**Product**
A floor-standing six-axis robot arm for handling castings, with its pedestal, a camera and a first hand. The control cabinet is separate.

**Who needs it**
Makers of gearboxes and castings, and the integrators who equip their lines. They order identical arms over several years and expect spares and service on site.

**Performance**
- Payload 165 kg at the tool face, hand included; reach 2,655 mm to the wrist centre
- Speed: main joints at least 100°/s, wrist joints 160°/s, tool rotation 230°/s
- Base turns all round; elbow travel at least 280°, to work in front and behind; wrist bend 110° either way; forearm and tool roll 300° either way with lines fitted
- Holding moment 850 N m at the first two wrist joints, 450 N m at the tool
- Repeatability ±0.1 mm

**Limits**
- At most 1,700 kg complete; footprint at most 850 mm square
- Wrist IP67, the rest IP54: coolant, swarf, wash-down
- If control fails, the three main joints must stop within the machine
- Position kept through a month without power

**Must fit**
- Tool face ISO 9409-1-125-6-M10
- Robot's mounting face 500 mm above the floor, as in existing cells
- 400 V three-phase through the cabinet, air at 6 bar, Ethernet for the camera
- First workpiece: aluminium housing, 2.8 kg, 280 mm across, with an 88 mm bore through an 18 mm collar
- Room on the arm for a customer's unit of 100 × 140 × 80 mm, 2 kg

**Volume and cost**
- 3,000 a year
- Middle of the market: uptime counts for more than the lowest price

**Maker**
An established robot builder with machining, gear cutting, heat treatment, sheet metal, welding, painting and assembly. Regular suppliers cover castings, forgings, mouldings, springs, drives, bearings, cables and electronics.

**Design reasoning**

**What full stretch asks of the shoulder**

The payload weighs 165 × 9.81 = 1,619 N. I set the links at 1,075 mm for the lower arm and 1,280 mm for the forearm, with a 225 mm elbow offset. The shoulder, J2, stands 312 mm ahead of the turning axis, J1. At 76° of lean the reach is 312 + 1,075 sin 76° + √(1,280² + 225²) = 2,655 mm.

The flange lies 215 mm beyond the wrist centre. The payload alone then puts 1,619 × 2.56 = 4,140 N m on J2. With the links I estimate 9,500 N m. The elbow, J3, has to hold about 4,050 N m.

**A serial arm, helped by springs**

A parallel rod would let the J3 motor sit low on the turret. But a parallelogram has dead points 180° apart, and the elbow needs 280°. So the J3 motor and reducer sit at the elbow, which gives 312°.

J2 and J3 each have the same drive: a 30 N m motor and a 185:1 cycloidal reducer. At 85% efficiency it gives 30 × 185 × 0.85 = 4,718 N m, which I rate at 4,710: half of what J2 needs unaided. A counterweight for the rest, on a 0.5 m arm, would weigh (9,500 − 4,710) / (9.81 × 0.5) = 980 kg and break the mass limit.

Three nested springs do it instead. They pull on a pin 217 mm from J2, and shorten whichever way the arm leans. Upright they are 468 mm long and push 13.5 kN. At full lean they are 275 mm long and push 13.5 + 0.0629 × 193 = 25.6 kN, which is 5,560 N m. J2 is left with about 4,000 N m there, and at most about 4,600 N m near 30°.

**Keeping weight off the forearm's end**

Three 9 kg motors in the wrist would add 27 × 9.81 × 1.28 = 340 N m to J3, which has only 660 N m in hand. They would also put electrics where the coolant is. I mount them on the elbow, behind its gear case, and drive the wrist through three nested tubes of 50.8, 34.9 and 22.2 mm, with 1.6 mm between neighbours.

- J4: a 2:1 spur pair and a 61:1 reducer give 950 N m.
- J5: a 51:42 spur pair, a bevel pair and a 101:1 reducer also give 950 N m.
- J6: spur gears, two bevel pairs and a 66:1 reducer give 500 N m. That holds the payload 500 / 1,619 = 0.31 m off the tool axis.

The forearm is A356 aluminium; iron would weigh 2.7 times as much. Its side walls are 10 mm at the flats. Static bending is around 12 MPa, against the 85 MPa I allow for metal that isn't heat treated. Fatigue, under peak torque and at the bolt holes, has still to be worked out. The J6 housing is of the same alloy. The side arm that drives it is ductile iron, because its seats take 38 kN a screw.

**Turning all round with cables inside**

An outside cable loop would sweep the cell as the base turns. I use a hollow J1 reducer with a pipe of 80 mm bore through it. Two bundles, 29 and 22 mm thick, twist there over about 550 mm. A pinion beside the pipe drives a centre gear at 4:1 into the 37.5:1 reducer, which gives 3,820 N m.

Peak torque is 2.5 times that. Against an estimated 2,000 kg m² at full reach, J1 comes up to speed in about half a second.

A fixed stop would cost part of the turn. So a pin under the turret pushes a sliding block to either end of its slot, 77 mm each way, and J1 stops at 186.5°. The pin is S355 and left soft: I expect a full-speed overrun of 5.2 kJ to bend it by about 35°, and it is then replaced. J2 and J3 have polyurethane buffers, still too short for a full-speed overrun.

**Speed and lost motion**

The fastest motor is J3's: 125°/s × 185 is 3,850 rpm, within its 4,000. Cycloidal reducers carry the joints on their own main bearings and have little play.

The gears ahead of them are hardened but not ground on the flanks, so each spur mesh has 0.2 mm of backlash. At J1 that is 0.2 / 120 / 37.5 = 0.044 mrad, or 0.13 mm at the stretched flange.

**Castings, sheet and gears at 3,000 a year**

Volume repays patterns and core boxes, so the large links are sand cast. Turret, lower arm, elbow and wrist body are ductile iron; the base is cast iron. Sand cores give the hollow lower arm its 16 mm walls and the housings their gear rooms. In return the castings need draft, core openings and 3 mm of stock on machined faces.

Guards and most brackets are laser cut, many from one 3 mm sheet, since 3,000 of each wouldn't repay press tools. The red encoder caps run to 18,000 a year and are moulded. Gears are 16MnCr5, case hardened and ground where they fit. The bevels have straight milled teeth.

The pedestal is a 457 mm pipe between plates, with eight gussets. Its top is milled after welding. Coolant could splash into the base through an open hand hole, so a rolled lid on a 2 mm rubber sheet closes it. Paper gaskets seal both faces of the connector box. Arm and load tip the base with about 11.5 kN m. Over eight M20 screws, the worst case is the arm over a corner, where the outermost sees 11.5 × 10⁶ × 354 / 504,000 = 8.1 kN. That is small beside the proof load of an M20 in class 12.9, 245 × 0.97 = 238 kN.

**Bought units, lines and the first hand**

Motors with brakes, reducers, bearings, seals, valves, camera and gripper are bought. Each motor has an absolute encoder, and four D cells in the base keep the turn counts.

The motor harness runs up the lower arm in clamps, behind plates. A separate conduit carries air, data and valve lines. Its loops at the forearm and the hand are long enough for 360° of roll either way.

The gripper's three pins spread in the housing's bore, and their lips reach under its collar. A tray behind the elbow takes the customer's unit.

**Building and servicing it**

The turret, J1 reducer and base go onto the pedestal as one unit. Lower arm, elbow, tubes and forearm follow. The wrist is built on a bench and slides onto the tubes, whose keys enter one after another. The balancer is pinned on with the arm upright; a jack screw in its rear takes the spring force off the pins when it is changed. Gear rooms have grease inlets and outlets, and the cells are reached from the rear panel.

**Check against the brief**

The hood and the longer stops asked for below aren't in the model that follows yet. Both hold up its release.

- Reach: met, at 2,655 mm. Payload: to be tested. With 165 kg at the flange, J2 has only about 100 N m in hand near 30°, and overweight arm castings could use that up. The first ones must be weighed before release, and the springs strengthened if need be. If the load's centre lies 365 mm further out, J2 needs about 5,200 N m near 30°, above its 4,710. A load chart, not yet drawn up, could allow only 140 kg there, as 25 kg less takes 25 × 9.81 × 2.42 = 590 N m off J2; the buyer has yet to say whether that will do.
- Speed: met by gearing, at 115°/s or more for main joints, 180°/s for wrist joints and 260°/s for the tool.
- Travel: met. J1 ±185°, elbow 312° in all (the controller narrows it as the lower arm leans), wrist bend ±125°, rolls ±360°. The life of the lines at full roll is to be tested.
- Wrist moments: met, at 950, 950 and 500 N m.
- Repeatability: to be tested. J1's backlash alone takes ±0.065 mm at full stretch.
- Mass: met. The budget is 1,090 kg of robot, 280 of pedestal and 35 of hand and lines, 1,405 kg in all. Castings may bring it to about 1,520 kg.
- Footprint: met, the floor plate is 760 mm square.
- IP67 at the wrist: to be tested. IP54: missed in the base, as the cable pipe is open at its top. The turret needs a hood over the pipe and the loose cores, sealed where the jacketed cables leave it. Its shape has to be worked out round the J1 motor, which stands only 60 mm from the spine.
- Stopping: missed at J2 and J3. J1 has the bending pin, J2 and J3 have buffers, which give only about 4 to 6 mm before the lugs meet the posts' steel collars; full-speed overruns are to be tested. J2 fails on paper: the payload alone brings ½ × 165 × (2.56 × 2.01)² = 2,180 J, or about 360 kN over 6 mm. Both joints need stops with a longer stroke, sized for the whole arm's energy; J2's extra travel must lie beyond 76°, to keep the reach, and the balancer must allow it: from there its springs have about 60 mm until they are solid, but its piston only 25 mm to the guide tube, which may have to be shorter.
- Position without power: to be tested. The encoders' draw has to be measured; at 10 mA, a month takes 7.2 A h from the cells.
- Tool face, mounting height, supplies and workpiece: met, with six M10 on 125 mm, a 500 mm pedestal, 400 V motors, 6 bar air, an Ethernet line, and finger lips that close to 82 mm to enter the 88 mm bore.
- Customer's unit: met, the tray has room for 110 × 160 × 92 mm beside its own screws' heads. M6 screws hold it through two laser-cut slots, 60 mm apart, in the tray's top or bottom flange, since a slipped strap would drop 2 kg from a swinging arm. The tray's side has no slots, as it passes the J3 stop post with only 7 mm to spare for screw heads.
- Cost: not costed; it must be set against mid-market arms before release.

One more point stays open. Straight, unground gears will be louder and wear sooner than spiral, lapped ones. As uptime comes first, their life has to be calculated, and the flanks ground if it falls short.

design.py (build123d, millimetres) builds the pieces and their assembly, and ends with product, the parts list, where each made piece names the folder of its shop programs. Part 1 of 6:

FILE: design.py
"""Six-axis industrial robot, 165 kg at 2655 mm, on its pedestal, with a 3D camera and a three-jaw gripper.

Every link has a frame of its own: x forward, y to the robot's left, z up, the origin on its axis.
A place is a Location whose z points out of the work.
"""

import math
from bisect import bisect
from collections import defaultdict
from contextlib import contextmanager
from functools import cache
from itertools import accumulate
from types import SimpleNamespace as Sizes
from typing import NamedTuple

from build123d import *


WAYS = {"+X": (1, 0, 0), "-X": (-1, 0, 0), "+Y": (0, 1, 0), "-Y": (0, -1, 0), "+Z": (0, 0, 1), "-Z": (0, 0, -1)}
HERE, FLIP = Location(), Rot(180, 0, 0)


def facing(way, x=0.0, y=0.0, z=0.0, turn=0.0):
    """The place at x, y, z that looks that way."""
    return Plane((x, y, z), x_dir=WAYS["+Y" if "X" in way else "+X"], z_dir=WAYS[way]).location * Rot(0, 0, turn)


def up(z):
    return Pos(0, 0, z)


def spaced(count, first=0.0):
    return [first + 360 * k / count for k in range(count)]


def grouped(count, pitch):
    """Angles of three groups of holes, between a reducer's crankshafts."""
    return [a + pitch * (k - (count - 1) / 2) for a in spaced(3, 60) for k in range(count)]


def circle(d, angles):
    return [Rot(0, 0, a) * Pos(d / 2, 0) for a in angles]


def grid(xs, ys):
    return [Pos(x, y) for x in xs for y in ys]


COARSE = {3: 0.5, 4: 0.7, 5: 0.8, 6: 1, 8: 1.25, 10: 1.5, 12: 1.75, 16: 2, 20: 2.5}


class Bolts(NamedTuple):
    """Screws of class 12.9, with thread locker, that go through grip into tapped holes at the places."""
    places: list
    size: int
    length: int
    grip: float

    def at(self, *frames):
        return self._replace(places=[f * p for f in frames for p in self.places])

    @property
    def heads(self):
        return [p * up(self.grip) for p in self.places]

    @property
    def tapped(self):
        return math.ceil(self.length - self.grip + 1.5 * COARSE[self.size])


class Key(NamedTuple):
    """DIN 6885 A key, sunk into the +x side of a shaft along z."""
    width: float
    height: float
    length: float
    sunk: float

    def on(self, shaft, z):
        return facing("+X", shaft / 2 - self.sunk, 0, z, 90)


class Bearing(NamedTuple):
    bore: float
    outside: float
    width: float


class Gear(NamedTuple):
    module: float
    teeth: int
    width: float

    @property
    def pitch(self):
        return self.module * self.teeth

    @property
    def tip(self):
        return self.module * (self.teeth + 2)


# ---------------------------------------------------------------- axes
J2_AHEAD, J2_HIGH, LOWER_ARM, ELBOW_OFFSET, FOREARM, WRIST = 312, 670, 1075, 225, 1280, 215
POSE = dict(J1=-28, J2=3, J3=34, J4=0, J5=53, J6=20)
# the controller narrows J3 as J2 leans; just beyond their ranges J1 has a trailing stop, and J2 and J3 have buffered ones
RANGE = dict(J1=(-185, 185), J2=(-60, 76), J3=(-233, 79), J4=(-360, 360), J5=(-125, 125), J6=(-360, 360))
PAYLOAD = 165
SPEED = dict(J1=130, J2=115, J3=125, J4=180, J5=180, J6=260)

# ---------------------------------------------------------------- fits and standard parts
STOCK = 3  # on cast faces that are machined
PILOT, PILOT_PLAY = 4, 0.06  # depth of a centring recess; its spigot is this much smaller
TIGHT, SLIP = 0.012, 0.04  # bearing journals are over size, keyed and running shafts under size
TAIL_TIGHT = 0.008  # m5 on the 10 mm tails of the wrist's input gears
WIDE_PLAY = 0.25  # of the large milled spigots
SEAT = 0.02  # H7 bores for outer rings are over size; those of the 6816 are bored to JS7, on size
PRESS, KEY_TIGHT = 0.04, 0.02  # bushes are over size; seats for keys and dowels are under size
LEAD = 0.5
PLATE_EDGE = 1  # chamfer of the pedestal's plasma-cut plates
# The flanks are not ground or lapped after hardening, so each gear's teeth are thinned by this much: a mesh's 0.2 covers 0.15 of quench distortion and 0.04 of pilot play
BACKLASH, MITRE_BACKLASH = 0.1, 0.12
SHIM = 0.3  # DIN 988; each bevel gear's is picked at assembly, to set its mesh
B6003, B16007, B16010 = Bearing(17, 35, 10), Bearing(35, 62, 9), Bearing(50, 80, 10)
B6200, B6903, B6821 = Bearing(10, 30, 9), Bearing(17, 30, 7), Bearing(105, 130, 13)
B6816, B6824, NA4910, AXK5070 = Bearing(80, 100, 10), Bearing(120, 150, 16), Bearing(50, 72, 22), Bearing(50, 70, 5)
NEEDLE, NEEDLE_RING = 4, Bearing(50, 58, 40)  # the RNA4910's needles run on an IR 50x58x40, along which the rod's eye floats as the can does between its cheeks
SHIMS = {B6003: 24, B16007: 45, B16010: 62}  # outside diameters
CLIP_62, CLIP_72 = Sizes(groove=65, width=2.15, thick=2, free=55), Sizes(groove=75, width=2.65, thick=2.5, free=65)  # DIN 472
CLIP_80, CLIP_50 = Sizes(groove=83.5, width=2.65, thick=2.5, free=72), Sizes(groove=47, width=2.15, thick=2, free=57)  # DIN 472 and DIN 471
KEY_10, KEY_8, KEY_6, KEY_5 = Key(10, 8, 32, 5), Key(8, 7, 22, 4), Key(6, 6, 20, 3.5), Key(5, 5, 16, 3)
WASHER, HEAVY_WASHER = Sizes(bore=8.4, outside=23, thick=4), Sizes(bore=10.5, outside=25, thick=4)  # DIN 6340 M8 and DIN 7349 M10
WASHER_10, WASHER_12, WASHER_20 = Sizes(bore=10.5, outside=20, thick=2), Sizes(bore=13, outside=24, thick=2.5), Sizes(bore=21, outside=37, thick=3)  # ISO 7089
O_RING_CORD, O_RING_WIDE, O_RING_DEEP = 2.5, 3.4, 2  # the groove squeezes the cord by 20% and is filled to 72%
NIPPLE = Sizes(thread=8, pitch=1, length=7)  # DIN 71412 A
OUTLET_PLUG, JACK_PLUG = Sizes(thread=8, pitch=1, length=8, key=4), Sizes(thread=20, pitch=1.5, length=10, key=10)  # DIN 906
DRAIN_PLUG = Sizes(thread=12, pitch=1.5, length=10, key=6)  # DIN 906
DOWEL = 10
DOWEL_SLOT = Sizes(long=DOWEL + 2, wide=DOWEL + SLIP, deep=DOWEL + 1)  # where a pilot centres two pieces, their dowel only clocks them, in a radial slot
ZERO_NOTCH = 6  # both links of each joint have one; at the joint's zero a blade of this thickness enters the two
SHEET, SHEET_RADIUS = 3.04, 3.5
# The forearm and the J6 housing are of aluminium that is not heat treated, and are sized for its 85 MPa: the forearm's M10, tightened to 30 kN, press 76 MPa through heavy washers,
# and the threads bear 1.7 times the preload or more (M8 at 25 kN, M12 at 43 kN). The side arm, whose seats take the J5 carrier's 38 kN a screw, is of iron

# ---------------------------------------------------------------- cycloidal reducers: z runs from the input face to the output face
RV1 = Sizes(flange=448, body=380, length=118, seat=23, head=55, hub=310, bore=92, ring=350, crank=116, sun=116, ratio=37.5, kg=92,
            case=Bolts(circle(415, spaced(18)), 12, 50, 32), out=Bolts(circle(256, grouped(4, 22)), 16, 55, 28))
RV23 = Sizes(flange=325, body=284, length=128, seat=63, head=91, hub=240, bore=60, ring=262, crank=68, sun=26, ratio=185, kg=52, seal=115,
             case=Bolts(circle(305, spaced(16, 11.25)), 12, 50, 28), out=Bolts(circle(210, grouped(10, 11.5)), 12, 50, 28))
INNER_ROW = Bolts(circle(174, grouped(5, 17)), 10, 45, RV23.out.grip).at(up(RV23.length))  # of the same carrier; J3 uses it
RV4 = Sizes(flange=225, body=180, length=72, seat=25, head=63, hub=158, bore=42, ring=170, crank=54, sun=52, ratio=61, kg=14, seal=90,
            case=Bolts(circle(204, spaced(12, 15)), 8, 55, 29), out=Bolts(circle(142, grouped(4, 24)), 8, 60, 46))
RV5 = Sizes(flange=196, body=162, length=66, seat=15, head=36, hub=132, bore=B6200.outside + SEAT, ring=150, crank=41, sun=18, ratio=101, kg=10, seal=40,
            case=Bolts(circle(180, spaced(12, 15)), 8, 35, 21), out=Bolts(circle(110, grouped(4, 24)), 10, 30, 14))
RV6 = Sizes(flange=183, body=150, length=61, seat=18, head=36, hub=118, bore=B6200.outside + SEAT, ring=138, crank=37, sun=16, ratio=66, kg=8, seal=RV5.seal,
            case=Bolts(circle(167, spaced(4, 30) + spaced(4, 60)), 8, 40, 18), out=Bolts(circle(100, spaced(12, 15)), 8, 20, 8))
PINS, ECCENTRIC = 40, 0.005  # the eccentricity as a share of the pin circle
# where the parts lie along a reducer, as shares of its length
RV_CASE, RV_PLANETS, RV_SEAL = (0.05, 0.9), (0.02, 0.14), (0.82, 0.9)
RV_PLATES, RV_BEARINGS, RV_DISCS = ((0.16, 0.36), (0.65, 1)), ((0.21, 0.35), (0.66, 0.8)), ((0.38, 0.5), (0.51, 0.63))

# ---------------------------------------------------------------- servo motors: the shaft points along z from the flange
BIG = Sizes(square=174, corner=88, flange=18, spigot=114.3, shaft=32, out=50, front=48, back=185, end=295, rotor=92, turns=20, kg=26, torque=30, brake=35,
            bearing=Bearing(35, 72, 17), key=KEY_10, key_at=30, draw=8, bolts=Bolts(circle(200, spaced(4, 45)), 12, 35, 18))
SMALL = Sizes(square=130, corner=64, flange=12, spigot=110, shaft=19, out=40, front=34, back=100, end=172, rotor=68, turns=12, kg=9, torque=10, brake=12,
              bearing=Bearing(20, 42, 12), key=KEY_6, key_at=26, draw=6, bolts=Bolts(circle(145, spaced(4, 45)), 8, 20, 12))
J1_DRAW_BOLT, ARM_DRAW_BOLT, WRIST_DRAW_BOLT = Bolts([up(BIG.out)], BIG.draw, 40, 25), Bolts([up(BIG.out)], BIG.draw, 75, 60), Bolts([up(SMALL.out)], SMALL.draw, 16, 6)
MOTOR_SPIGOT = 6
POWER_SOCKET = Sizes(d=26, high=18, from_end=32)  # M23
CAP = Sizes(d=92, flange=114, high=38, wall=2.5, draft=3, bolts=Bolts(circle(104, spaced(4, 45)), 4, 8, 2.5))
CAP_SEAL, SOCKET_SEAL = Sizes(bore=89, cord=1.5, wide=2, deep=1.15), Sizes(bore=17, cord=1.5, wide=2, deep=1.15)
BOARD = Sizes(d=66, thick=1.6, post=5, bolts=Bolts(circle(56, spaced(3, 90)), 3, 6, 1.6))
ENCODER_SOCKET = Sizes(d=12, flange=23, collar=3, high=13, thread=16, pitch=1.5, back=12, flat=7)  # M12, with leads; its flat keeps it from turning in the cap
SOCKET_NUT = Sizes(flats=24, thick=8)  # ISO 4035
ENCODER_PINS = {"+5V": "brown", "A": "white", "GND": "blue", "B": "black", "+6V": "grey"}
MAGNET = Sizes(d=6, high=3)
MAGNET_HOLDER = Sizes(d=11, stand_off=9, shank=8, shank_long=8, tight=0.03, pocket=6.1)

# ---------------------------------------------------------------- pedestal
PEDESTAL = 500
FLOOR_PLATE = Sizes(side=760, thick=25.4, anchors=circle(930, spaced(4, 45)) + circle(710, spaced(8, 22.5)))
TOP_PLATE = Sizes(x=345, y=312, stock=31.75, thick=30, corner=30, hole=300, unmilled=360, band=180)
PLATE_TOOLING = (130, 130), (130, -130), (-130, 130), (-130, -130)  # inside the column
COLUMN = Sizes(d=457.2, wall=12.7, high=PEDESTAL - FLOOR_PLATE.thick - TOP_PLATE.thick)
HAND_HOLE = Sizes(wide=130, high=220, z=270, angle=112.5)  # for a wrench on the J1 carrier's bolts
HAND_LID = Sizes(wide=144, high=280, seal=2, bolts=Bolts([facing("+X", COLUMN.d / 2, 0, z) for z in (-125, 125)], 6, 12, 2 + SHEET))  # it leaves room for the gussets' welds
GUSSET = Sizes(top=65, foot=145, thick=12.7, snipe=18, angles=spaced(8))

# ---------------------------------------------------------------- base
FOOT = Sizes(x=338, y=305, thick=30, corner=30)
BASE_TOP, BASE_DECK, BASE_COLLAR = 205, 175, 250
BASE_CONE = [(298, 10), (290, 34), (262, 80, 120), (236, 140, 150), (226, BASE_COLLAR, 6)]  # radius, height, blend
BASE_ROOM = [(272, -STOCK), (268, 28), (242, 76, 100), (215, 135, 60), (205, BASE_DECK, 20)]
BASE_BOLTS = Bolts(grid((-272, 272), (-228, 228)) + grid((-228, 228), (-272, 272)), 20, 55, 28 + WASHER_20.thick)
JACK_HOLES, FOOT_TAPS = grid((-306, 306), (-208, 208)), grid((-268, 268), (-280, 280)) + grid((-304, 304), (-272, 272))
BASE_DOWELS = Sizes(d=16, long=40, places=[Pos(135, 286), Pos(-135, -286)])
COLLAR_GAP = Sizes(place=Pos(0, -226), wide=52, long=76, floor=195)  # each J1 case bolt can be turned over it, and checked or drawn there
DRAIN = Sizes(d=10, radius=142, z=190, mouth=232)  # from the bottom of the J1 reducer to the base's front
# The turret's stop pin pushes the trailing stop along a greased slot of the base to one end or the other, so that J1 stops at 186.5 degrees either way
TRAILING_STOP = Sizes(place=Pos(-294, 0, 204) * Rot(0, 0, 90), long=100, wide=70, high=70, corner=8, nose=(36, 50), travel=77, slot=28, play=0.25)
STOP_LAND = [(-357, 166, 8), (-300, 166, 60), (-170, 126)]
STOP_COVER = Sizes(place=TRAILING_STOP.place * up(TRAILING_STOP.slot), long=276, wide=124, thick=9.53, bolts=Bolts(grid(range(-100, 101, 50), (-47, 47)), 10, 30, 9.53))
# An overrun at full speed and reach, 5.2 kJ, bends the mild pin by 35 degrees at 85 to 110 kN, which the castings bear; it is then replaced
STOP_PIN = Sizes(place=facing("-Z", 300, 0, 360), d=50, out=116, socket=100, relief=70, top=476, boss=[(222, -46), (346, -46, 45), (346, 30, 45), (300, 76), (222, 76)],
                 window=[(210, 386), (260, 386, 12), (260, 452, 12), (210, 452)])
STOP_PIN_BOLT = Bolts([up(-STOP_PIN.socket) * FLIP], 12, 35, STOP_PIN.top - STOP_PIN.place.position.Z - STOP_PIN.socket)
BASE_PANEL = [(200, 0), (303, 0), (302, 32), (246, 165, 10), (200, 170)]  # the flat on each flank, y and z
BASE_PANEL_WIDE = 216
BASE_PAD = Sizes(x=296, long=64, wide=150, high=52)
BASE_EYE = Sizes(y=258, z=150, d=44)
TUNNEL = Sizes(rear=-360, high=205, plan=[(-356, 240), (-296, 172, 60), (-150, 130)], room=[(-342, 197), (-286, 152, 60), (-120, 104)])
BOX = Sizes(wide=486, high=200, deep=79, corner=14, wall=7, rim=20, z=104, gasket=0.5)
BOX_PLACE = facing("-X", TUNNEL.rear, 0, BOX.z)
PANEL = 6.35
PANEL_PLACE = BOX_PLACE * up(BOX.deep + 2 * BOX.gasket)
BOX_BOLTS = Bolts(grid((-228, -76, 76, 228), (-88, 88)), 6, 100, BOX.deep + 2 * BOX.gasket + PANEL)
BOX_TAPS = [facing(way, side * BOX.wide / 2, y, 17) for way, side in (("+X", 1), ("-X", -1)) for y in (25, -35)]
INLET = Sizes(wide=43, high=140, out=29, window=(35, 112), bolts=Bolts(grid((-16, 16), (-65, 65)), 4, 10, 4))  # size 24B
INLETS = dict(power=Pos(-34, 0), signal=Pos(34, 0))
BATTERY_CASE = Sizes(place=Pos(-150, 0), side=80, deep=52, out=18, bolts=Bolts(grid((0,), (-50, 50)), 5, 10, 5))
FUSE = Sizes(place=Pos(-81, 55), thread=12, pitch=1, cap=15, out=9, back=32)
EARTH_SCREW = Bolts([BOX_PLACE * Pos(*p) for p in ((-208, 20), (-208, -20), (208, 0))], 6, 12, 2)  # each through a ring lug and a toothed washer, on bare iron
CELL = Sizes(d=34.2, long=61.5, pitch=36)  # IEC R20
BULKHEAD = Sizes(thread=16, pitch=1.5, out=22, back=18)
TIE_PLATE = Sizes(place=BOX_PLACE * Pos(0, 44) * Rot(0, 0, 180), foot=(432, 20), wide=120, long=110, ties=dict(power=Pos(22, 85) * Rot(0, 0, 90), signal=Pos(-22, 85) * Rot(0, 0, 90)),
                  bolts=Bolts(grid((-208, 208), (-10,)), 5, 12, SHEET))
BASE_BULKHEADS = dict(air=Pos(110, -30), data=Pos(110, 30), valve=Pos(160, 0))

# ---------------------------------------------------------------- J1
J1_REDUCER = facing("-Z", 0, 0, BASE_TOP + RV1.length)
J1_PINION, CENTRE_GEAR = Gear(2.5, 24, 26), Gear(2.5, 96, 22)
J1_MOTOR_Y, J1_MOTOR_Z = -(J1_PINION.pitch + CENTRE_GEAR.pitch) / 2, 420
J1_MOTOR = facing("-Z", 0, J1_MOTOR_Y, J1_MOTOR_Z)
CENTRE_GEAR_Z, CENTRE_BEARING_Z, PIPE_SEAL_Z = 334, 359, 376
# the centre gear and the sun run between two bearings: they stand on the 6821 in the reducer's carrier, and the 6824 in the turret has the end play
SUN_BEARING, CENTRE_END_PLAY = 20, 0.2
CENTRE_BORE, SUN_FLANGE = 104, 190
CENTRE_BOLTS = Bolts(circle(168, spaced(6)), 8, 20, 12)
PIPE = Sizes(d=90, bore=80, collar=108, seat=6, bottom=170, top=394, seal=101)
LINER = Sizes(bore=75, long=50, flange=88, collar=2)
PIPE_SEAL = Bearing(90, 110, 12)

# ---------------------------------------------------------------- turret
TABLE = Sizes(d=540, under=300, top=346, dome=392)
DECK = [(215, 100), (150, 400, 20), (-300, 400, 20), (-318, 340, 30), (-318, -10, 20), (-200, -170), (-200, -292, 25), (200, -292, 25), (200, -150)]
DECK_EDGE = Sizes(y=397, under=284, x=(-262, 146))
DECK_LIP = Sizes(y=-296, thick=30, half=172, rib=[(-286, 330), (-286, 414, 8), (-220, 414), (-220, 330)])
HOUSING = Sizes(d=352, motor=35, reducer=92)  # J2 and J3: y of the motor's flange and of the reducer's input face
HOUSING_FACE = HOUSING.reducer + RV23.seat
WEB_Y = HOUSING.motor + 5, HOUSING_FACE - 4
J2_AT = Pos(J2_AHEAD, 0, J2_HIGH)
SIDE_MOTOR, SIDE_REDUCER = facing("+Y", 0, HOUSING.motor), facing("+Y", 0, HOUSING.reducer, 0, -90)
PILLAR = [(100, 310), (262, 310, 20), (306, 345, 30), (314, 480, 60), (400, 560), (250, 800), (104, 800, 30), (100, 560)]
PILLAR_POCKET = [(122, 352, 15), (282, 352, 15), (292, 540, 15), (230, 782, 15), (122, 782, 15)]
PILLAR_RIB = [(140, 330), (-130, 330), (-120, 360, 20), (30, 490, 80), (60, 548), (140, 548)]  # y and z
J2_LUGS = ((119, 1), (-17, -1))  # where the stop post stands at each end of the range, and on which side the lug lies
SPINE = Sizes(y=(-2, 42), side=[(119, 330), (119, 797, 12), (20, 778, 300), (-200, 722, 200), (-392, 656, 54), (-300, 500, 80), (-318, 330)],
              window=[(-120, 380), (90, 380), (90, 548, 50), (-120, 548, 70)],
              recess=[(80, 578, 15), (80, 760, 15), (-236, 680, 15), (-236, 560, 15), (-270, 500, 15), (-270, 380, 15), (-150, 380, 15), (-150, 578, 80)])
SPINE_GUSSET = Sizes(plan=[(62, 32), (116, 32), (116, 78), (108, 78)], z=(560, 778))  # carries the balancer's pull into the pillar
CHEEK = Sizes(y=(346, 390), side=[(10, 330), (-5, 372, 60), (-105, 497, 200), (-322, 722, 54), (-372, 590, 54), (-314, 545, 15), (-318, 330)],
              recess=[(-24, 347, 15), (-236, 590, 15), (-286, 540, 15), (-286, 347, 15)])
CROSS_WALL = Sizes(x=(-316, -294), top=445)
TRUNNION = Sizes(x=-306, z=626, d=40, cap=90, thick=10, bush=46, flange=52, collar=3, long=17, boss=84)
CAP_BOLTS = Bolts(circle(70, spaced(4, 45)), 6, 16, 3.5)
DECK_PADS = [Pos(x, -236, TABLE.top) for x in (-142.5, 132.5)]
DECK_TAPS = grid((-25, 0, 25), (-25, 25))
TRANSPORT = Sizes(wide=125, long=114.3, high=88.9, wall=9.525, radius=19, z=321, row=-8, slot=(84, 26))
TRANSPORT_BOLTS = Bolts([facing("+X", -TRANSPORT.long / 2, TRANSPORT.row, z) for z in (-28, 28)], 12, 30, TRANSPORT.wall)
TRANSPORT_PLACES = [facing("+X", x, DECK_EDGE.y + TRANSPORT.long / 2, TRANSPORT.z) for x in (-185, 69)]
TRANSPORT_PLACES += [Rot(0, 0, 180) * facing("+X", x, TRANSPORT.long / 2 - DECK_LIP.y, TRANSPORT.z) for x in (-105, 105)]  # on the right side
GUARD = Sizes(place=Pos(95, 390, TABLE.top + 12), foot=(130, 42), tie=Pos(40, 76), bolts=Bolts(grid((-45, 45), (-24,)), 6, 12, SHEET),
              side=[(-65, 0), (65, 0), (88, 28, 8), (62, 138, 8), (2, 137, 4), (-4, 130, 4), (-33, 129, 5), (-34, 111, 4), (-78, 88, 10)])
USER_PANEL = Sizes(place=facing("-X", -320, 290, 392), wide=104, high=84, window=(72, 44), bolts=Bolts(grid((-44, 44), (-33, 33)), 6, 16, PANEL))
USER_BULKHEADS = dict(air=Pos(-25, 0), data=Pos(0, 0), valve=Pos(25, 0))

# ---------------------------------------------------------------- balancer: x runs from the trunnions along the rod
BALANCER_Y = 194
CRANK = Sizes(radius=217, angle=6.5, boss=52, pin=56, y=(222, 335), dimples=((-172, 38, 40), (-158, -64, 30)))
CRANK_AT = Rot(0, -CRANK.angle, 0) * Pos(-CRANK.radius, 0, 0)
CAN = Sizes(d=290, rim=298, bore=260, rear=-215, front=302, floor=14, boss=147.5, lugs=(-52, 195), lug_y=132, lug_z=-112)
LID = Sizes(thick=20, spigot=10, boss=94, boss_long=28, bolts=Bolts(circle(279, spaced(12, 15)), 10, 40, 20))
GUIDE = Sizes(d=78, fit=72, bore=54, long=250, bush=60.3, bush_long=50)
ROD = Sizes(d=50.8, long=492, thread=20, tapped=45)
PISTON = Sizes(d=254, thick=16)
EYE = Sizes(d=100, wide=40, neck=72, stud=60)
EYE_NIPPLE = Rot(0, 0, -135) * facing("+X", 69)  # on the eye's upper shoulder; it feeds the groove round the needle bearing's outer ring
SPRING_GROOVE = 15  # each spring stands this deep in a groove of the piston and in one of the lid
# Together 63 N/mm: 13.5 kN with the arm upright, 25.6 kN and 5560 N m at full lean. There they are 275 long, 61 to 66 from solid, which is 1.5 times the least gap of EN 13906-1,
# and with the J2 buffer squeezed flat they are 45 from it. Their ends are closed and ground square, so that none can buckle, and the middle one is wound left-hand.
# All three are shot peened and then preset to solid
SPRINGS = dict(outer=Sizes(d=248, wire=22.225, coils=7.5, free=705), middle=Sizes(d=190, wire=17.462, coils=10, free=705), inner=Sizes(d=142, wire=14.287, coils=13, free=615))

# ---------------------------------------------------------------- lower arm: rows of height, rear, front, inner side, outer side
HUB = Sizes(r=172, inner=216, floor=248, bowl=128)
ARM_PARTING, ARM_FACE, ARM_WALL, ARM_DRAFT = 250, 325, 16, 4
ARM_ROWS = [(*row, 7, ARM_PARTING) for row in (
    (-172, -172, 172, 213, 305), (30, -168, 174, 213, 310), (100, -140, 178, 213, 321), (170, -98, 183, 213, 328), (240, -72, 190, 210, 328),
    (385, -60, 197, 162, 328), (560, -60, 196, 160, 328), (730, -65, 190, 162, 328), (830, -92, 186, 202, 328), (920, -135, 180, 213, 327),
    (1010, -164, 174, 213, 314), (1060, -171, 172, 213, 308), (1247, -172, 172, 213, 305))]
ARM_HOLLOW = 84, 986
CRANK_LUG = [(-60, 200), (-162, 100, 150), (-316, -28, CRANK.boss), (-150, -104, 100), (-80, -140)]
CORE_HOLES = Sizes(d=56, x=62, zs=(315, 560, 765))
J3_AT = up(LOWER_ARM)
HARNESS_Y, POST_Y = 350, 376
PLATE = Sizes(place=facing("+Y", 62, POST_Y, 549), wide=160, high=250, corner=18, bolts=Bolts(grid((-61, 61), (-100, 100)), 6, 16, SHEET))
BRIDGE = Sizes(place=facing("+Y", -10, POST_Y, 165), spare=grid((-8, 8), (-12, 12)), bolts=Bolts(grid((-52, 52), (0,)), 6, 16, SHEET),
               side=[(-63, -26, 5), (52, -26, 4), (66, -82, 4), (84, -86, 4), (60, 40, 4), (44, 40, 4), (44, 26, 4), (-63, 26, 5)])
STRAP = Sizes(place=facing("+Y", 62, POST_Y, 748), wide=220, high=40, corner=4, thick=9.53, bolts=Bolts(grid((-94, 94), (0,)), 10, 25, 9.53))
ARM_TAPS = [facing("+Y", -55, ARM_FACE + 4, 855)]
ARM_SPARE_TAPS = [facing("+Y", x, ARM_FACE, z) for x, z in ((112, 850), (112, 880), (112, 925), (12, 815), (12, 845), (150, 860),
                                                            (54, 190), (56, 218), (-40, 202), (-36, 226), (-30, 250))]
STOP = Sizes(d=44, seat=36, buffer=70, long=50, collar=62, spigot=50, socket=46, boss=84)
STOP_BOLT = Bolts([up(-STOP.socket)], 12, 100, STOP.socket + STOP.long - 13)
J2_STOP, J3_STOP = Sizes(radius=232, angle=59, y=158), Sizes(radius=208, angle=-100, y=208)
ZERO_LUG = Sizes(x=166, long=40, wide=26)

# ---------------------------------------------------------------- elbow: the gear case is laid out about the forearm's axis, z forward
FOREARM_AXIS = facing("+X", 0, 0, ELBOW_OFFSET)
GEAR_CASE = Sizes(rear=142, front=255, room=(170, 218), mouth=200, top=148,
                  side=[(142, 140, 30), (-142, 140, 30), (-148, 50, 60), (-182, 8, 30), (-182, -142, 30), (142, -142, 40)])
ELBOW_WEB = [(-10, -172), (170, -128, 120), (250, -30, 40), (250, 130), (150, 205), (0, 172)]
ELBOW_POCKETS = [(90, -122, 8), (152, -108, 20), (228, -22, 20), (228, 84, 10), (90, 84, 8)], [(20, 153, 7), (127, 177, 8), (127, 96, 8)]
ELBOW_RIB = [(60, 100), (-160, 100), (-150, 70, 20), (20, -70, 60), (60, -90)]  # y and z
J3_LUG = Sizes(x=206, z=11, long=44, wide=80, top=196)
WRIST_DRIVES = dict(J4=Sizes(pinion=Gear(2, 42, 14), wheel=Gear(2, 84, 18), angle=212, plane=222, socket=180),
                    J5=Sizes(pinion=Gear(2, 42, 14), wheel=Gear(2, 51, 14), angle=135, plane=200, socket=180),
                    J6=Sizes(pinion=Gear(2, 47, 14), wheel=Gear(2, 46, 14), angle=45, plane=180, socket=90))
J6_REAR_BEARING, J5_REAR_BEARING, J4_REAR_BEARING, J4_FRONT_BEARING = 160, 223, 247, 944
TUBES = dict(J4=Sizes(d=50.8, wall=6.35, fit=50, ground=56, start=247, end=953, key=KEY_8), J5=Sizes(d=34.925, wall=4.763, fit=34.8, ground=50, start=209, end=1134, key=KEY_6),
             J6=Sizes(d=22.225, wall=3.175, fit=16, ground=50, start=209, end=1139.5, key=KEY_5))
KEY_IN = 15  # from a tube's end to the middle of its key
J4_BORE, J5_BORE, J6_STEM = TUBES["J4"].fit + SLIP, TUBES["J5"].fit + SLIP, TUBES["J6"].fit
J4_HUB, MOUTH = 35, Sizes(long=4, flare=2)  # the wrist's hubs have flared mouths, and take their keys one after the other: J5, J4, J6
# lip seals part the elbow's grease and the wrist's from each other and from the dry forearm; each with the place of its rear face
REAR_SEAL, FRONT_SEAL, J5_SEAL, J6_SEAL = Bearing(70, 90, 10), Bearing(56, 72, 8), Bearing(48, 62, 8), Bearing(25, 47, 7)
SEAL_AT = {REAR_SEAL: 260, FRONT_SEAL: 901, J5_SEAL: 237, J6_SEAL: 200.5}
SEAL_SLEEVE = Sizes(long=20, cone=6, tip=52)  # its lead-in is that of DIN 3760
STEADY = Sizes(long=19.05, play=0.2, back=30)  # a bush in each outer tube keeps the next one centred while the wrist is off
END_PLAY = 0.3  # of the three wheels, which lie against each other between the gear case and the forearm
THRUST_BEARING = WRIST_DRIVES["J5"].plane - END_PLAY - AXK5070.width
FOREARM_FLANGE = Sizes(d=265, thick=22, circle=236)
FOREARM_RIM = 34  # at the front; it holds 26 mm of thread for each J4 case bolt
FOREARM_BOLTS = Bolts(circle(FOREARM_FLANGE.circle, [WRIST_DRIVES["J4"].angle + 45 + 30 * k for k in range(10)]), 10, 45, FOREARM_FLANGE.thick + HEAVY_WASHER.thick).at(up(GEAR_CASE.front))
FOREARM_DOWEL = up(GEAR_CASE.front) * circle(FOREARM_FLANGE.circle, [WRIST_DRIVES["J4"].angle + 180])[0]  # it clocks the forearm, whose pilot sets the wheels' centre distances
FOREARM_ROWS = [(x, -y, y, -z, z, n, 0) for x, y, z, n in (
    (268, 100, 100, 2), (300, 82, 84, 2), (365, 70, 77, 2.5), (600, 70, 77, 2.5), (880, 70, 77, 2.5), (915, 81, 82, 2.1), (945, 99, 99, 2), (968, 106, 106, 2))]
FOREARM_BORE, FOREARM_FLAT = 112, 66
FOREARM_BOSSES = Sizes(xs=[422.5 + 170 * k for k in range(3)], top=86, d=56, pitch=28)
VALVE_BRACKET = Sizes(place=Pos(189, 0, ELBOW_OFFSET + GEAR_CASE.top), thick=6.35, radius=6.5, foot=(-52, 97.5), half=55, rise=38,
                      shelf=[(-55, 0), (55, 0), (55, 190, 10), (-154, 190, 10), (-154, 40, 10), (-55, 40, 10)],
                      bolts=Bolts(grid((-33.5, 33.5), (-25, 25)), 10, 20, 6.35 + WASHER_10.thick))
VALVE = Sizes(long=135, wide=90, high=92, stations=6, coils=105, grooves=(10, 28, 46), bolts=Bolts(grid((-60, 60), (0,)), 5, 25, 20))
TRAY = Sizes(place=facing("+Y", -244, 148, -25), long=124, high=160, deep=92, pad=-180, slot=(56, 6.6))
TRAY_BOLTS = Bolts([facing("-X", TRAY.pad, 92, z) for z in (-45, -5)], 8, 16, SHEET)

# ---------------------------------------------------------------- wrist: the origin is where its three axes meet
J4_REDUCER, J5_REDUCER, J6_REDUCER = facing("+X", -322), facing("-Y", 0, -60), facing("+X", 137)
NECK = [(94, -257), (94, -230, 2), (90, -226), (90, -201, 3), (62, -196.2), (60, -186, 30), (52, -150, 80), (48, -90, 200), (48, -12, 12)]  # radius, x
BARREL = [(100, -78), (100, -52, 6), (90, -45, 20), (50, -28, 14), (50, 61, 3), (46, 61.5), (46, 83)]  # radius, y
BIG_MITRE, SMALL_MITRE = Gear(4, 17, 11), Gear(4, 12, 9)
MITRE_ANGLE, MITRE_ADDENDUM, MITRE_DEDENDUM = 25, 1, 1.25  # full-depth teeth: contact ratios 1.44 and 1.38
SIDE_GEAR = Gear(2, 47, 15)
SIDE_SHAFT = SIDE_GEAR.pitch
# bearings, by the distance of their nearer face from their gear's apex
J5_PINION_BEARINGS, J6_PINION_BEARINGS, CROSS_BEARINGS, J5_GEAR_BEARING, J6_GEAR_BEARING = (44, 130), (36, 130), (37, 59), 42, 28
J5_PINION_END, J6_PINION_END, CROSS_END, CROSS_STEM, J5_STEM, J6_INPUT_STEM = 192, 174, 96, 20, 20, 14
BIG_ROOM, SMALL_ROOM = Sizes(d=76, core=72, floor=24), Sizes(d=56, core=51, floor=18.5)  # bored round the bevel gears' tips
SHOULDER_GAP = Sizes(long=25, wide=20, radius=6.5, past=1.5, floor=24)  # opens the J6 gear's bearing shoulder where the side shaft's bore runs along it
SUPPORT_BEARING_Y, WRIST_SEAL_Y, WRIST_SEAL = 70, 59, Bearing(85, 100, 9)
SEAL_TRACK = Bearing(85, 85.6, 12)  # a hardened and ground sleeve for the lip to run on
SIDE_CASE = Sizes(rear=74, front=64, inner=55, floor=80, face=110, pocket=50, well=56)
GASKET, COVER = 0.5, 4.76  # the gasket is of hard, oil-proof jointing paper, which bears the screws' full preload
COVER_PLACE = facing("+Y", 0, SIDE_CASE.face)
COVER_SPOTS = circle(2 * SIDE_CASE.rear - 18, (90, 135, 180, 225, 270)) + [Pos(SIDE_SHAFT, 0) * p for p in circle(2 * SIDE_CASE.front - 14, (-100, -50, 0, 50, 100))]
COVER_SPOTS += grid((42,), (-61.5, 61.5))
COVER_BOLTS = Bolts(COVER_SPOTS, 5, 16, GASKET + COVER)
WRIST_BRACKET = Sizes(thick=6.35, side=[(48, 70, 6), (152, 70, 6), (160, 140, 8), (40, 140, 8)], clamp=Pos(100, 116) * Rot(0, 0, 90),
                      bolts=Bolts(grid((68, 132), (84,)), 8, 25, 6.35))
BRACKET_LUG = Sizes(thick=28, side=[(52, 60), (147, 26), (147, 100, 12), (52, 100, 12)])  # of the J6 housing, beside the cover: the bracket is bolted to it metal on metal
NOSE = [(28, 84, 6), (42, 104, 10), (66, 113, 15), (92, 135, 10), (92, 158)]  # radius, x
SIDE_ARM = Sizes(r=110, face=-86, outer=-150, heel=88, tip=152, half=82, pad=-50)
SIDE_ARM_BOLTS = Bolts([facing("-Y", x, SIDE_ARM.face, side * z) for x, z in ((102, 66), (135, 64), (122, 20)) for side in (1, -1)], 12, 50, 22 + WASHER_12.thick)
SIDE_ARM_DOWELS = [facing("-Y", 113, SIDE_ARM.face, z) for z in (-43, 43)]
CARRIER_DOWEL = Rot(0, 0, 60) * Pos(RV5.crank, 0, RV5.length)  # keeps the side arm's zero; it stands over a post of the J5 carrier, where an anvil fits between the planet gears
FLANGE = Sizes(d=160, recess=80, deep=7, circle=125)  # ISO 9409-1-125-6-M10
FLANGE_THICK = WRIST - J6_REDUCER.position.X - RV6.length
DOWEL_AT, J6_ZERO = circle(FLANGE.circle, [0])[0], 90

# ---------------------------------------------------------------- hand: z runs from the tool flange toward the work, x toward the camera
POST = Sizes(flange=36, d=100, bore=56, long=235)
CAMERA = Sizes(x=179, deep=88, long=370, high=146, end_cap=14, notch=130, bolts=Bolts(grid((-25, 25), (-45, 45)), 6, 20, 9.53))
CAMERA_PLATE = Sizes(thick=9.53, tie=Pos(-66, 69), side=[(-170, -60, 10), (-60, -84, 60), (60, -84, 60), (222, -62, 10), (222, 62, 10), (60, 84, 60), (-60, 84, 60), (-170, 60, 10)])
HAND_BOLTS = Bolts(circle(FLANGE.circle, spaced(6, 30)), 10, 60, POST.flange + CAMERA_PLATE.thick)
JUNCTION = Sizes(x=-122, deep=84, long=120, high=150, bolts=Bolts(grid((0,), (-45, 45)), 6, 25, 9.53))
GRIPPER = Sizes(d=104, high=66, slot=22, jaw=(22, 44), stroke=6, reserve=2, bolts=Bolts(circle(80, spaced(3, 60)), 6, 60, 48))
WORK = Sizes(d=280, high=135, bore=88, wall=5, collar=18, ribs=12)
FINGER = Sizes(d=22, long=30, lip=3, toe=8, bolts=Bolts([Pos(WORK.bore / 2 - 11, 0)], 8, 30, 20))

# ---------------------------------------------------------------- clamps: the bundle runs along x
HARNESS_CLAMP = Sizes(bore=34, long=30, wide=66, high=44, bolts=Bolts(grid((0,), (-25, 25)), 6, 45, 36))
CABLE_CLAMP = Sizes(bore=27, long=24, wide=52, high=32, bolts=Bolts(grid((0,), (-18, 18)), 6, 35, 25))
LINE_CLAMP = Sizes(**{**vars(CABLE_CLAMP), "bore": 15})
TRUNK_CLAMP = Sizes(long=30, wide=88, high=44, bolts=Bolts(grid((0,), (-36, 36)), 6, 45, 36))
TRUNKS = dict(power=Sizes(d=29, y=-13), signal=Sizes(d=22, y=17))  # the two bundles through J1, and where each lies in these clamps
CONDUIT_CLAMP = Sizes(bore=48, long=44, wide=104, high=42, ring=70, bolts=Bolts(grid((0,), (-44, 44)), 6, 20, 14))
TURRET_HARNESS_CLAMPS = [facing("+Z", 45, 225, 384, 90)]
TRUNK_CLAMPS = [facing("-Y", -112, -8, 692), facing("-Y", -208, -8, 590, 90)]  # on the spine, where the bundles arch over from J1's axis
TURRET_CABLE_CLAMPS = [facing("+Z", 0, -265, 412), facing("+Z", -185, 200, 356, 135)]
SHIELD = Sizes(place=facing("-Y", 0, -60), side=[(-310, 405, 10), (-155, 405, 10), (-155, 640, 20), (-115, 680, 10), (-115, 735, 10), (-250, 735, 40), (-310, 660, 40)],
               bolts=Bolts([Pos(-282, 425), Pos(-176, 425), Pos(-282, 530)], 6, 16, SHEET))
SPINE_SCREWS = Bolts([Pos(x, 22, 742) for x in (-140, -190)], 12, 20, 0)
CHEEK_PAD = Sizes(place=facing("+Y", -222, CHEEK.y[1], 466), long=44, high=84, taps=grid((0,), (-24, 24)))
EDGE_TAPS = [facing("+Y", x, DECK_EDGE.y, 313) for x in (-100, -75, -41, -16)]
TURRET_CONDUIT_CLAMP = facing("+Y", -140, CHEEK.y[1], 452)
ARM_HARNESS_CLAMPS = [facing("+Y", x, HARNESS_Y - HARNESS_CLAMP.high / 2, z, -90) for x, z in ((-10, 165), (58, 485), (58, 615), (58, 815))]
ARM_CONDUIT_CLAMP = facing("+Y", 135, 350, 250, -102)
ELBOW_HARNESS_CLAMPS = [facing("+X", 254, 90, 48, 180), facing("-Y", 200, -186, 150, 150)]


# ================================================================ sketches and features
FEATURES = []  # what the piece under construction is made from, in order; the machine programs are worked out from it
CUTS = []  # of the casting that is being machined


def note(kind, **sizes):
    FEATURES.append(Sizes(kind=kind, **sizes))
    return FEATURES[-1]


def outline(corners):
    """The face within corners (x, y) or (x, y, radius)."""
    if sum(a[0] * b[1] - a[1] * b[0] for a, b in zip(corners[-1:] + corners, corners)) < 0:
        corners = corners[::-1]
    points, ends, edges = [Vector(*c[:2]) for c in corners], [], []
    for k, corner in enumerate(corners):
        p = points[k]
        if len(corner) == 2:
            ends.append((p, None, p))
            continue
        a, b = (points[k - 1] - p).normalized(), (points[(k + 1) % len(points)] - p).normalized()
        half = math.acos(a.dot(b)) / 2
        reach = corner[2] / math.tan(half)
        ends.append((p + a * reach, p + (a + b).normalized() * corner[2] * (1 / math.sin(half) - 1), p + b * reach))
    for before, (start, middle, end) in zip(ends[-1:] + ends, ends):
        edges += [Edge.make_line(before[2], start)] + ([Edge.make_three_point_arc(start, middle, end)] if middle else [])
    return upward(Face(Wire(edges)))


def upward(face):
    return face if face.normal_at().Z > 0 else -face


def oblong(long, wide, radius=0.0):
    if 2 * radius >= wide:
        return link(wide / 2, wide / 2, long - wide).moved(Pos((wide - long) / 2, 0))
    return outline([(sx * long / 2, sy * wide / 2, radius)[:3 if radius else 2] for sx, sy in ((1, 1), (-1, 1), (-1, -1), (1, -1))])


def cropped(x, y, corner, radius=3):
    """A rectangle of half sides x and y with its corners cut off."""
    quarter = [(x, y - corner, radius), (x - corner, y, radius)]
    half = quarter + [(-u, v, r) for u, v, r in quarter[::-1]]
    return outline(half + [(-u, -v, r) for u, v, r in half])


def link(r0, r1, long):
    """Two circles, at the origin and at x = long, and the tangents between them."""
    c = (r0 - r1) / long
    a, b = ([(x + r * c, side * r * math.sqrt(1 - c * c)) for side in (1, -1)] for x, r in ((0, r0), (long, r1)))
    return upward(Face(Wire([Edge.make_three_point_arc(a[0], (-r0, 0), a[1]), Edge.make_line(a[1], b[1]),
                             Edge.make_three_point_arc(b[1], (long + r1, 0), b[0]), Edge.make_line(b[0], a[0])])))


def disc(d):
    return Face(Wire.make_circle(d / 2))


def hexagon(flats):
    return outline([tuple(p.position)[:2] for p in circle(flats * 2 / math.sqrt(3), spaced(6))])


def pierced(face, *openings):
    """The face less each opening (face, places)."""
    return upward(face.cut(*[hole.moved(p) for hole, places in openings for p in places]).face())


def prism(face, z0, z1, edge=0.0):
    solid = Solid.extrude(face.moved(up(z0)), (0, 0, z1 - z0))
    return solid.fillet(edge, [e for e in solid.edges() if e.bounding_box().size.Z < 1e-3]) if edge else solid


def rod(d, z0, z1):
    return Solid.make_cylinder(d / 2, abs(z1 - z0), Plane.XY.offset(min(z0, z1)))


def spun(corners):
    """The body of revolution about z of corners (radius, z) or (radius, z, blend)."""
    return Solid.revolve(Plane.XZ * outline(corners), 360, Axis.Z)


def solid_of(side):
    """The same, from the outer side alone."""
    return spun([(0, side[0][1]), *side, (0, side[-1][1])])


def ring(outside, inside, z0, z1):
    return spun([(inside / 2, z0), (outside / 2, z0), (outside / 2, z1), (inside / 2, z1)])


def wall(corners, y0, y1, edge=0.0):
    """A wall from y0 to y1 with corners in x and z."""
    return prism(outline(corners), -y1, -y0, edge).moved(Plane.XZ.location)


def cross_wall(corners, x0, x1, edge=0.0):
    """A wall from x0 to x1 with corners in y and z."""
    return prism(outline(corners), x0, x1, edge).moved(facing("+X"))


def drafted(face, z0, z1, edge=0.0, draft=1.5):
    """The face at z0, narrowing toward z1, where its edge is rounded."""
    solid = Solid.extrude_taper(face, (0, 0, abs(z1 - z0)), draft)
    solid = solid.fillet(edge, solid.edges().group_by(Axis.Z)[-1]) if edge else solid
    return (solid if z1 > z0 else solid.mirror(Plane.XY)).moved(up(z0))


def join(solid, places=(HERE,)):
    add([solid.moved(p) for p in places], clean=False)


def remove(solid, places=(HERE,)):
    cuts = [solid.moved(p) for p in places]
    if CUTS:
        CUTS[-1] += cuts
    else:
        add(cuts, mode=Mode.SUBTRACT, clean=False)


@contextmanager
def machining():
    """The faces, seats and holes of a large casting, which are taken out of it together."""
    CUTS.append([])
    yield
    add(CUTS.pop(), mode=Mode.SUBTRACT, clean=False)


def boss(places, d, deep):
    """Cast bosses with draft, and stock on top."""
    join(solid_of([(d / 2 + 0.06 * deep, -deep), (d / 2, STOCK, 2)]), places)


def side_boss(places, d, deep):
    """Bosses that lie in the parting: their tops have draft too."""
    join(spun([(0, -deep), (d / 2 + 0.06 * deep, -deep), (d / 2, STOCK - 1, 2), (0, STOCK)]), places)


def pad(places, long, wide, deep):
    join(drafted(oblong(long + 0.06 * deep + 4, wide + 0.06 * deep + 4, 8), -deep, STOCK), places)


def as_cast(part, skin=None, *rooms):
    """The raw casting; with a skin, a pattern forms that and cores form the rooms."""
    note("casting", solid=part.part.solid(), skin=skin or part.part.solid(), rooms=rooms)


def faced(places, d, rise=STOCK + 1, island=0.0):
    """Round faces at the places; what stands up to rise over them goes, but for an island."""
    remove(ring(d, island, 0, rise) if island else rod(d, 0, rise), places)
    note("round", places=places, d=d, rise=rise, island=island, lead=0, fit=bool(island))


def spigot(place, d, high, outside, lead=1.0):
    """A round spigot that stands on the place, with its lead-in."""
    remove(spun([(d / 2, 0), (outside / 2, 0), (outside / 2, high + 1), (d / 2 - lead - 1, high + 1), (d / 2, high - lead)]), [place])
    note("round", places=[place], d=outside, rise=high, island=d, lead=lead, fit=True)


def bored(place, d, deep, lead=LEAD, fit=True):
    """A bore from the place downward, with its lead-in."""
    mouth = [(d / 2, -lead), (d / 2 + lead, 0)] if lead else [(d / 2, 0)]
    remove(solid_of([(d / 2, -deep), *mouth]), [place])
    note("round", places=[place * up(-deep)], d=d, rise=deep, island=0, lead=lead, fit=fit)


def milled(places, long, wide, radius=10.0, rise=STOCK + 1, fit=False):
    """Flats, pockets or slots whose floors lie at the places."""
    remove(prism(oblong(long, wide, radius), 0, rise), places)
    note("pocket", places=places, long=long, wide=wide, radius=radius, rise=rise, fit=fit)


def grooved(place, d, width, outside=0.0):
    """A groove under the place: in a bore out to d, or from outside in to d."""
    remove(ring(outside, d, -width, 0) if outside else rod(d, -width, 0), [place])
    note("groove", places=[place * up(-width)], d=d, width=width, outside=outside)


def drilled(places, d, deep, flat=False, reamed=False, above=0.0):
    remove(rod(d, -deep, above), places)
    note("hole", places=places, d=d, deep=deep, flat=flat, reamed=reamed, above=above)


def tapped(places, size, deep, pitch=None, through=False):
    remove(rod(size, -deep, 0), places)
    note("thread", places=places, size=size, deep=deep, pitch=pitch, through=through)


CLEARANCE = {3: 3.4, 4: 4.5, 5: 5.5, 6: 6.6, 8: 9, 10: 11, 12: 13.5, 16: 17.5, 20: 24}
HEAD = {3: 5.5, 4: 7, 5: 8.5, 6: 10, 8: 13, 10: 16, 12: 18, 16: 24, 20: 30}
HEXAGON = {3: 2.5, 4: 3, 5: 4, 6: 5, 8: 6, 10: 8, 12: 10, 16: 14, 20: 17}


def tapped_for(*sets):
    for bolts in sets:
        tapped(bolts.places, bolts.size, bolts.tapped)


def drilled_for(bolts, sunk=0.0, past=1.0, washer=None):
    """Clearance holes, drilled from the heads' side, where they are counterbored by sunk."""
    bolts, d = (under(bolts, washer), washer.outside + 1) if washer else (bolts, HEAD[bolts.size] + (1 if bolts.size < 10 else 2))
    if sunk:
        drilled([p * up(sunk) for p in bolts.heads], d, sunk, flat=True)
    drilled(bolts.heads, CLEARANCE[bolts.size], bolts.grip + past)


def drilled_back(bolts, past=STOCK + 1):
    """Clearance holes, drilled from the joint face."""
    drilled([p * FLIP for p in bolts.places], CLEARANCE[bolts.size], bolts.grip + past)


def under(bolts, washer):
    """The same holes, up to the washers' undersides."""
    return bolts._replace(grip=bolts.grip - washer.thick)


def chamfered(part, *sides):
    """The outline and the large hole of a plate, on those sides."""
    for way in sides:
        faces = [f for f in part.faces().filter_by(GeomType.PLANE) if f.normal_at().dot(Vector(WAYS[way])) > 0.999]
        rims = [max(faces, key=lambda f: f.outer_wire().length).outer_wire(), max((w for f in faces for w in f.inner_wires() if len(w.edges()) == 1), key=lambda w: w.length)]
        for rim, outside in zip(rims, (True, False)):
            note("rim", places=[facing(way, z=rim.center().Z)], wire=rim, outside=outside, size=PLATE_EDGE)
        chamfer([e for rim in rims for e in rim.edges()], PLATE_EDGE)


def tooling(way, level, deep, *spots):
    """Holes, drilled first, by which a large casting is screwed to the mill's fixture; the spots leave out the coordinate along the way."""
    k = "XYZ".index(way[1])
    places = [facing(way, *spot[:k], level, *spot[k:]) for spot in spots]
    remove(rod(CLEARANCE[6], -deep, 0), places)
    note("tooling", holes=places, d=CLEARANCE[6], deep=deep)


def holes_for(bolts):
    return disc(CLEARANCE[bolts.size]), bolts.places


def steps(z, *lengths):
    """Corners (radius, z) of a stepped side that starts at z; each step is (diameter, z of its end)."""
    starts = [z] + [end for _, end in lengths]
    return [corner for (d, end), start in zip(lengths, starts) for corner in ((d / 2, start), (d / 2, end))]

def turned(outside, inside=None, edge=LEAD):
    """A turned piece: both sides run along +z, and square outer corners are chamfered."""
    corners = [Vector(*c) for c in outside + (inside or [(0, outside[0][1]), (0, outside[-1][1])])[::-1]]
    profile = []
    for k, p in enumerate(corners):
        a, b = corners[k - 1] - p, corners[(k + 1) % len(corners)] - p
        drilled_hole = k >= len(outside) and 2 * p.X in CLEARANCE.values()
        square = p.X > 0 and not drilled_hole and abs(a.dot(b)) < 1e-6 and a.cross(b).Z < 0 and min(a.length, b.length) > 2.2 * edge
        profile += [p + a.normalized() * edge, p + b.normalized() * edge] if square else [p]
    profile = [(p.X, p.Y) for p in profile]
    revolve(Plane.XZ * outline(profile), Axis.Z)
    note("turned", profile=profile)


def keyseat(key, shaft, z):
    wide = key.width - KEY_TIGHT
    milled([key.on(shaft, z)], key.length, wide, wide / 2, key.sunk + 1, fit=True)


def key_slot(key, bore, outside, end, z):
    """A slot through a hub's wall, from its end to past a key whose middle is at z."""
    way = math.copysign(1, z - end)
    a, b = end - way * key.width, z + way * (key.length / 2 + 1)
    floor = math.sqrt(bore ** 2 - key.width ** 2) / 2 - 0.5
    milled([facing("+X", floor, 0, (a + b) / 2, 90)], abs(b - a), key.width + SLIP, (key.width + SLIP) / 2, outside / 2 - floor + 1, fit=True)


def keyway(key, bore, z0, z1):
    reach = bore / 2 - key.sunk + key.height + 0.3
    remove(prism(oblong(reach, key.width + SLIP), z0, z1), [Pos(reach / 2, 0)])
    note("keyway", width=key.width + SLIP, reach=reach, z0=z0, z1=z1)


def half_gap(module, teeth, radius, pressure=20.0, backlash=BACKLASH):
    """Half the angle of an involute gear's tooth gap at that radius."""
    involute = lambda a: math.tan(a) - a
    pitch, pressure = module * teeth / 2, math.radians(pressure)
    return (math.pi * module / 2 + backlash) / (2 * pitch) - involute(pressure) + involute(math.acos(min(1, pitch * math.cos(pressure) / radius)))


def spur_teeth(gear, z):
    """Involute teeth from z upward, one of them on +x."""
    root = gear.pitch / 2 - 1.25 * gear.module
    radii = [root + gear.module * k for k in (0, 0.5, 0.9, 1.3, 1.8, 2.4)]
    left, right = ([Vector(r * math.cos(a := half_gap(gear.module, gear.teeth, r)), side * r * math.sin(a)) for r in radii] for side in (1, -1))
    gap = Face(Wire([Edge.make_spline(left), Edge.make_line(left[-1], right[-1]), Edge.make_spline(right[::-1]), Edge.make_line(right[0], left[0])]))
    remove(prism(gap, z - 0.5, z + gear.width + 0.5), circle(0, spaced(gear.teeth, 180 / gear.teeth)))
    note("spur", gear=gear, z=z)


def mitre_point(gear, share, height, across=0.0):
    """A point of a mitre gear whose apex is the origin: at that share of the cone distance, and at height over the pitch cone on the heel."""
    return Vector(gear.pitch / 2 + height / math.sqrt(2), across, height / math.sqrt(2) - gear.pitch / 2) * share


def mitre_toe(gear):
    return 1 - gear.width * math.sqrt(2) / gear.pitch


def mitre_blank(gear, shoulder, dish):
    """Corners of the head: those outside, from the shoulder over heel and toe, and the one where the toe's cone meets the dished face."""
    tips = [mitre_point(gear, share, MITRE_ADDENDUM * gear.module) for share in (1, mitre_toe(gear))]
    return [(shoulder / 2, shoulder / 2 - gear.pitch), *((p.X, p.Z) for p in tips)], (gear.pitch * mitre_toe(gear) - dish, -dish)


def mitre_teeth(gear):
    """Straight bevel teeth with round roots, one of them on +x."""
    m, teeth = gear.module, gear.teeth * math.sqrt(2)
    pitch = m * teeth / 2
    flank = [(r * math.cos(a := half_gap(m, teeth, r, MITRE_ANGLE, MITRE_BACKLASH)) - pitch, r * math.sin(a)) for r in (pitch + m * k for k in (-0.78, -0.4, 0, 0.4, 0.85, 1.3))]

    def gap(share):
        left, right = ([mitre_point(gear, share, h, side * u) for h, u in flank] for side in (1, -1))
        root = Edge.make_three_point_arc(right[0], mitre_point(gear, share, -MITRE_DEDENDUM * m), left[0])
        return [Edge.make_spline(right[::-1]), root, Edge.make_spline(left), Edge.make_line(left[-1], right[-1])]

    remove(Solid.make_loft([Wire(gap(mitre_toe(gear) - 0.03)), Wire(gap(1.03))], ruled=True), circle(0, spaced(gear.teeth, 180 / gear.teeth)))
    note("mitre", places=[HERE], gear=gear, edges=gap(1)[:3], toe=mitre_toe(gear))


def sheet(face, thick):
    """The flat of a sheet piece that stays on z = 0."""
    extrude(face, thick, dir=(0, 0, 1))
    return note("sheet", face=face, thick=thick, place=HERE)


def bent(edge, thick, radius, angle):
    """Where a flange lies that is bent at the edge; the edge's y points off the sheet."""
    centre = thick + radius if angle > 0 else -radius
    return edge * up(centre) * Rot(angle, 0, 0) * up(-centre)


def flange(parent, edge, wide, face, radius, angle=90):
    """A bend at the edge, and the face beyond it."""
    t, start = parent.thick, parent.place * edge
    hinge = Axis((0, 0, t + radius if angle > 0 else -radius), (math.copysign(1, angle), 0, 0))
    place = parent.place * bent(edge, t, radius, angle)
    add([Solid.revolve(Plane.XZ * oblong(wide, t).moved(Pos(0, t / 2)), abs(angle), hinge).moved(start), prism(face, 0, t).moved(place)])
    return note("flange", parent=parent, edge=edge, wide=wide, face=face, radius=radius, angle=angle, thick=t, place=place)


def leaf(wide, long, corner=0.0):
    """A plain flange's face."""
    return outline([(-wide / 2, 0), (wide / 2, 0), *[(x, long, corner)[:3 if corner else 2] for x in (wide / 2, -wide / 2)]])


# ================================================================ sculpted bodies
def section(x, y0, y1, z0, z1, n, mid, slope, side):
    """The outline across X at x: y0 to y1 wide at height mid, z0 to z1 high. n: 2 an ellipse, 3 full, 6 nearly square; (above, below) if they differ. Both halves lean in from mid by slope, the draft."""
    y, half, edges = (y0 + y1) / 2, (y1 - y0) / 2, []
    for high, power in zip((z1 - mid, z0 - mid), n if isinstance(n, tuple) else (n, n)):
        if abs(high) < 1e-6:
            edges.append(Edge.make_line((x, y1, mid), (x, y0, mid)))
            continue
        lean = min(slope * abs(high), 0.6 * half)
        turns = [k * math.pi / 400 for k in range(401)]
        rise = [abs(math.sin(t)) ** (2 / power) if 0 < k < 400 else 0 for k, t in enumerate(turns)]
        fine = [Vector(x, y + (half - lean * r) * math.copysign(abs(math.cos(t)) ** (2 / power), math.cos(t)), mid + high * r) for t, r in zip(turns, rise)]
        run = [0, *accumulate((b - a).length for a, b in zip(fine, fine[1:]))]
        spots = [(bisect(run, s := run[-1] * k / 12) - 1, s) for k in range(1, 12)]
        points = [fine[0], *(fine[i] + (fine[i + 1] - fine[i]) * ((s - run[i]) / (run[i + 1] - run[i])) for i, s in spots), fine[-1]]
        ways = [Vector(0, -lean, way * high).normalized() * (run[-1] / 12) for way in (1, -1)]
        edges.append(Edge.make_spline(points, ways, parameters=list(range(13)), scale=False))
    return Wire([edges[side < 0], Edge.make_line((x, y0, mid), (x, y1, mid))] if side else edges)


def rounded(s, depth, how):
    """Rows that close the end s over depth: a "dome", a barrel about "y" or "z" (which narrows at its tip, for draft), or "flat" with an edge of that radius."""
    x, y0, y1, z0, z1, n, mid = s
    y, out = (y0 + y1) / 2, []
    for f in (0.12, 0.2, 0.3, 0.4, 0.5, 0.6, 0.7, 0.8, 0.87, 0.93, 0.97, 0.99, 1):
        fy, fz = {"dome": (f, f), "y": (1, f), "z": (f, 1 - (1 - f) ** 4 * 1.3), "flat": (1, 1)}[how]
        edge = abs(depth) * (1 - f) * (how == "flat")
        out.append((x + depth * (1 - math.sqrt(1 - f * f)), y + (y0 - y) * fy + edge, y + (y1 - y) * fy - edge, mid + (z0 - mid) * fz + edge, mid + (z1 - mid) * fz - edge, n, mid))
    return out
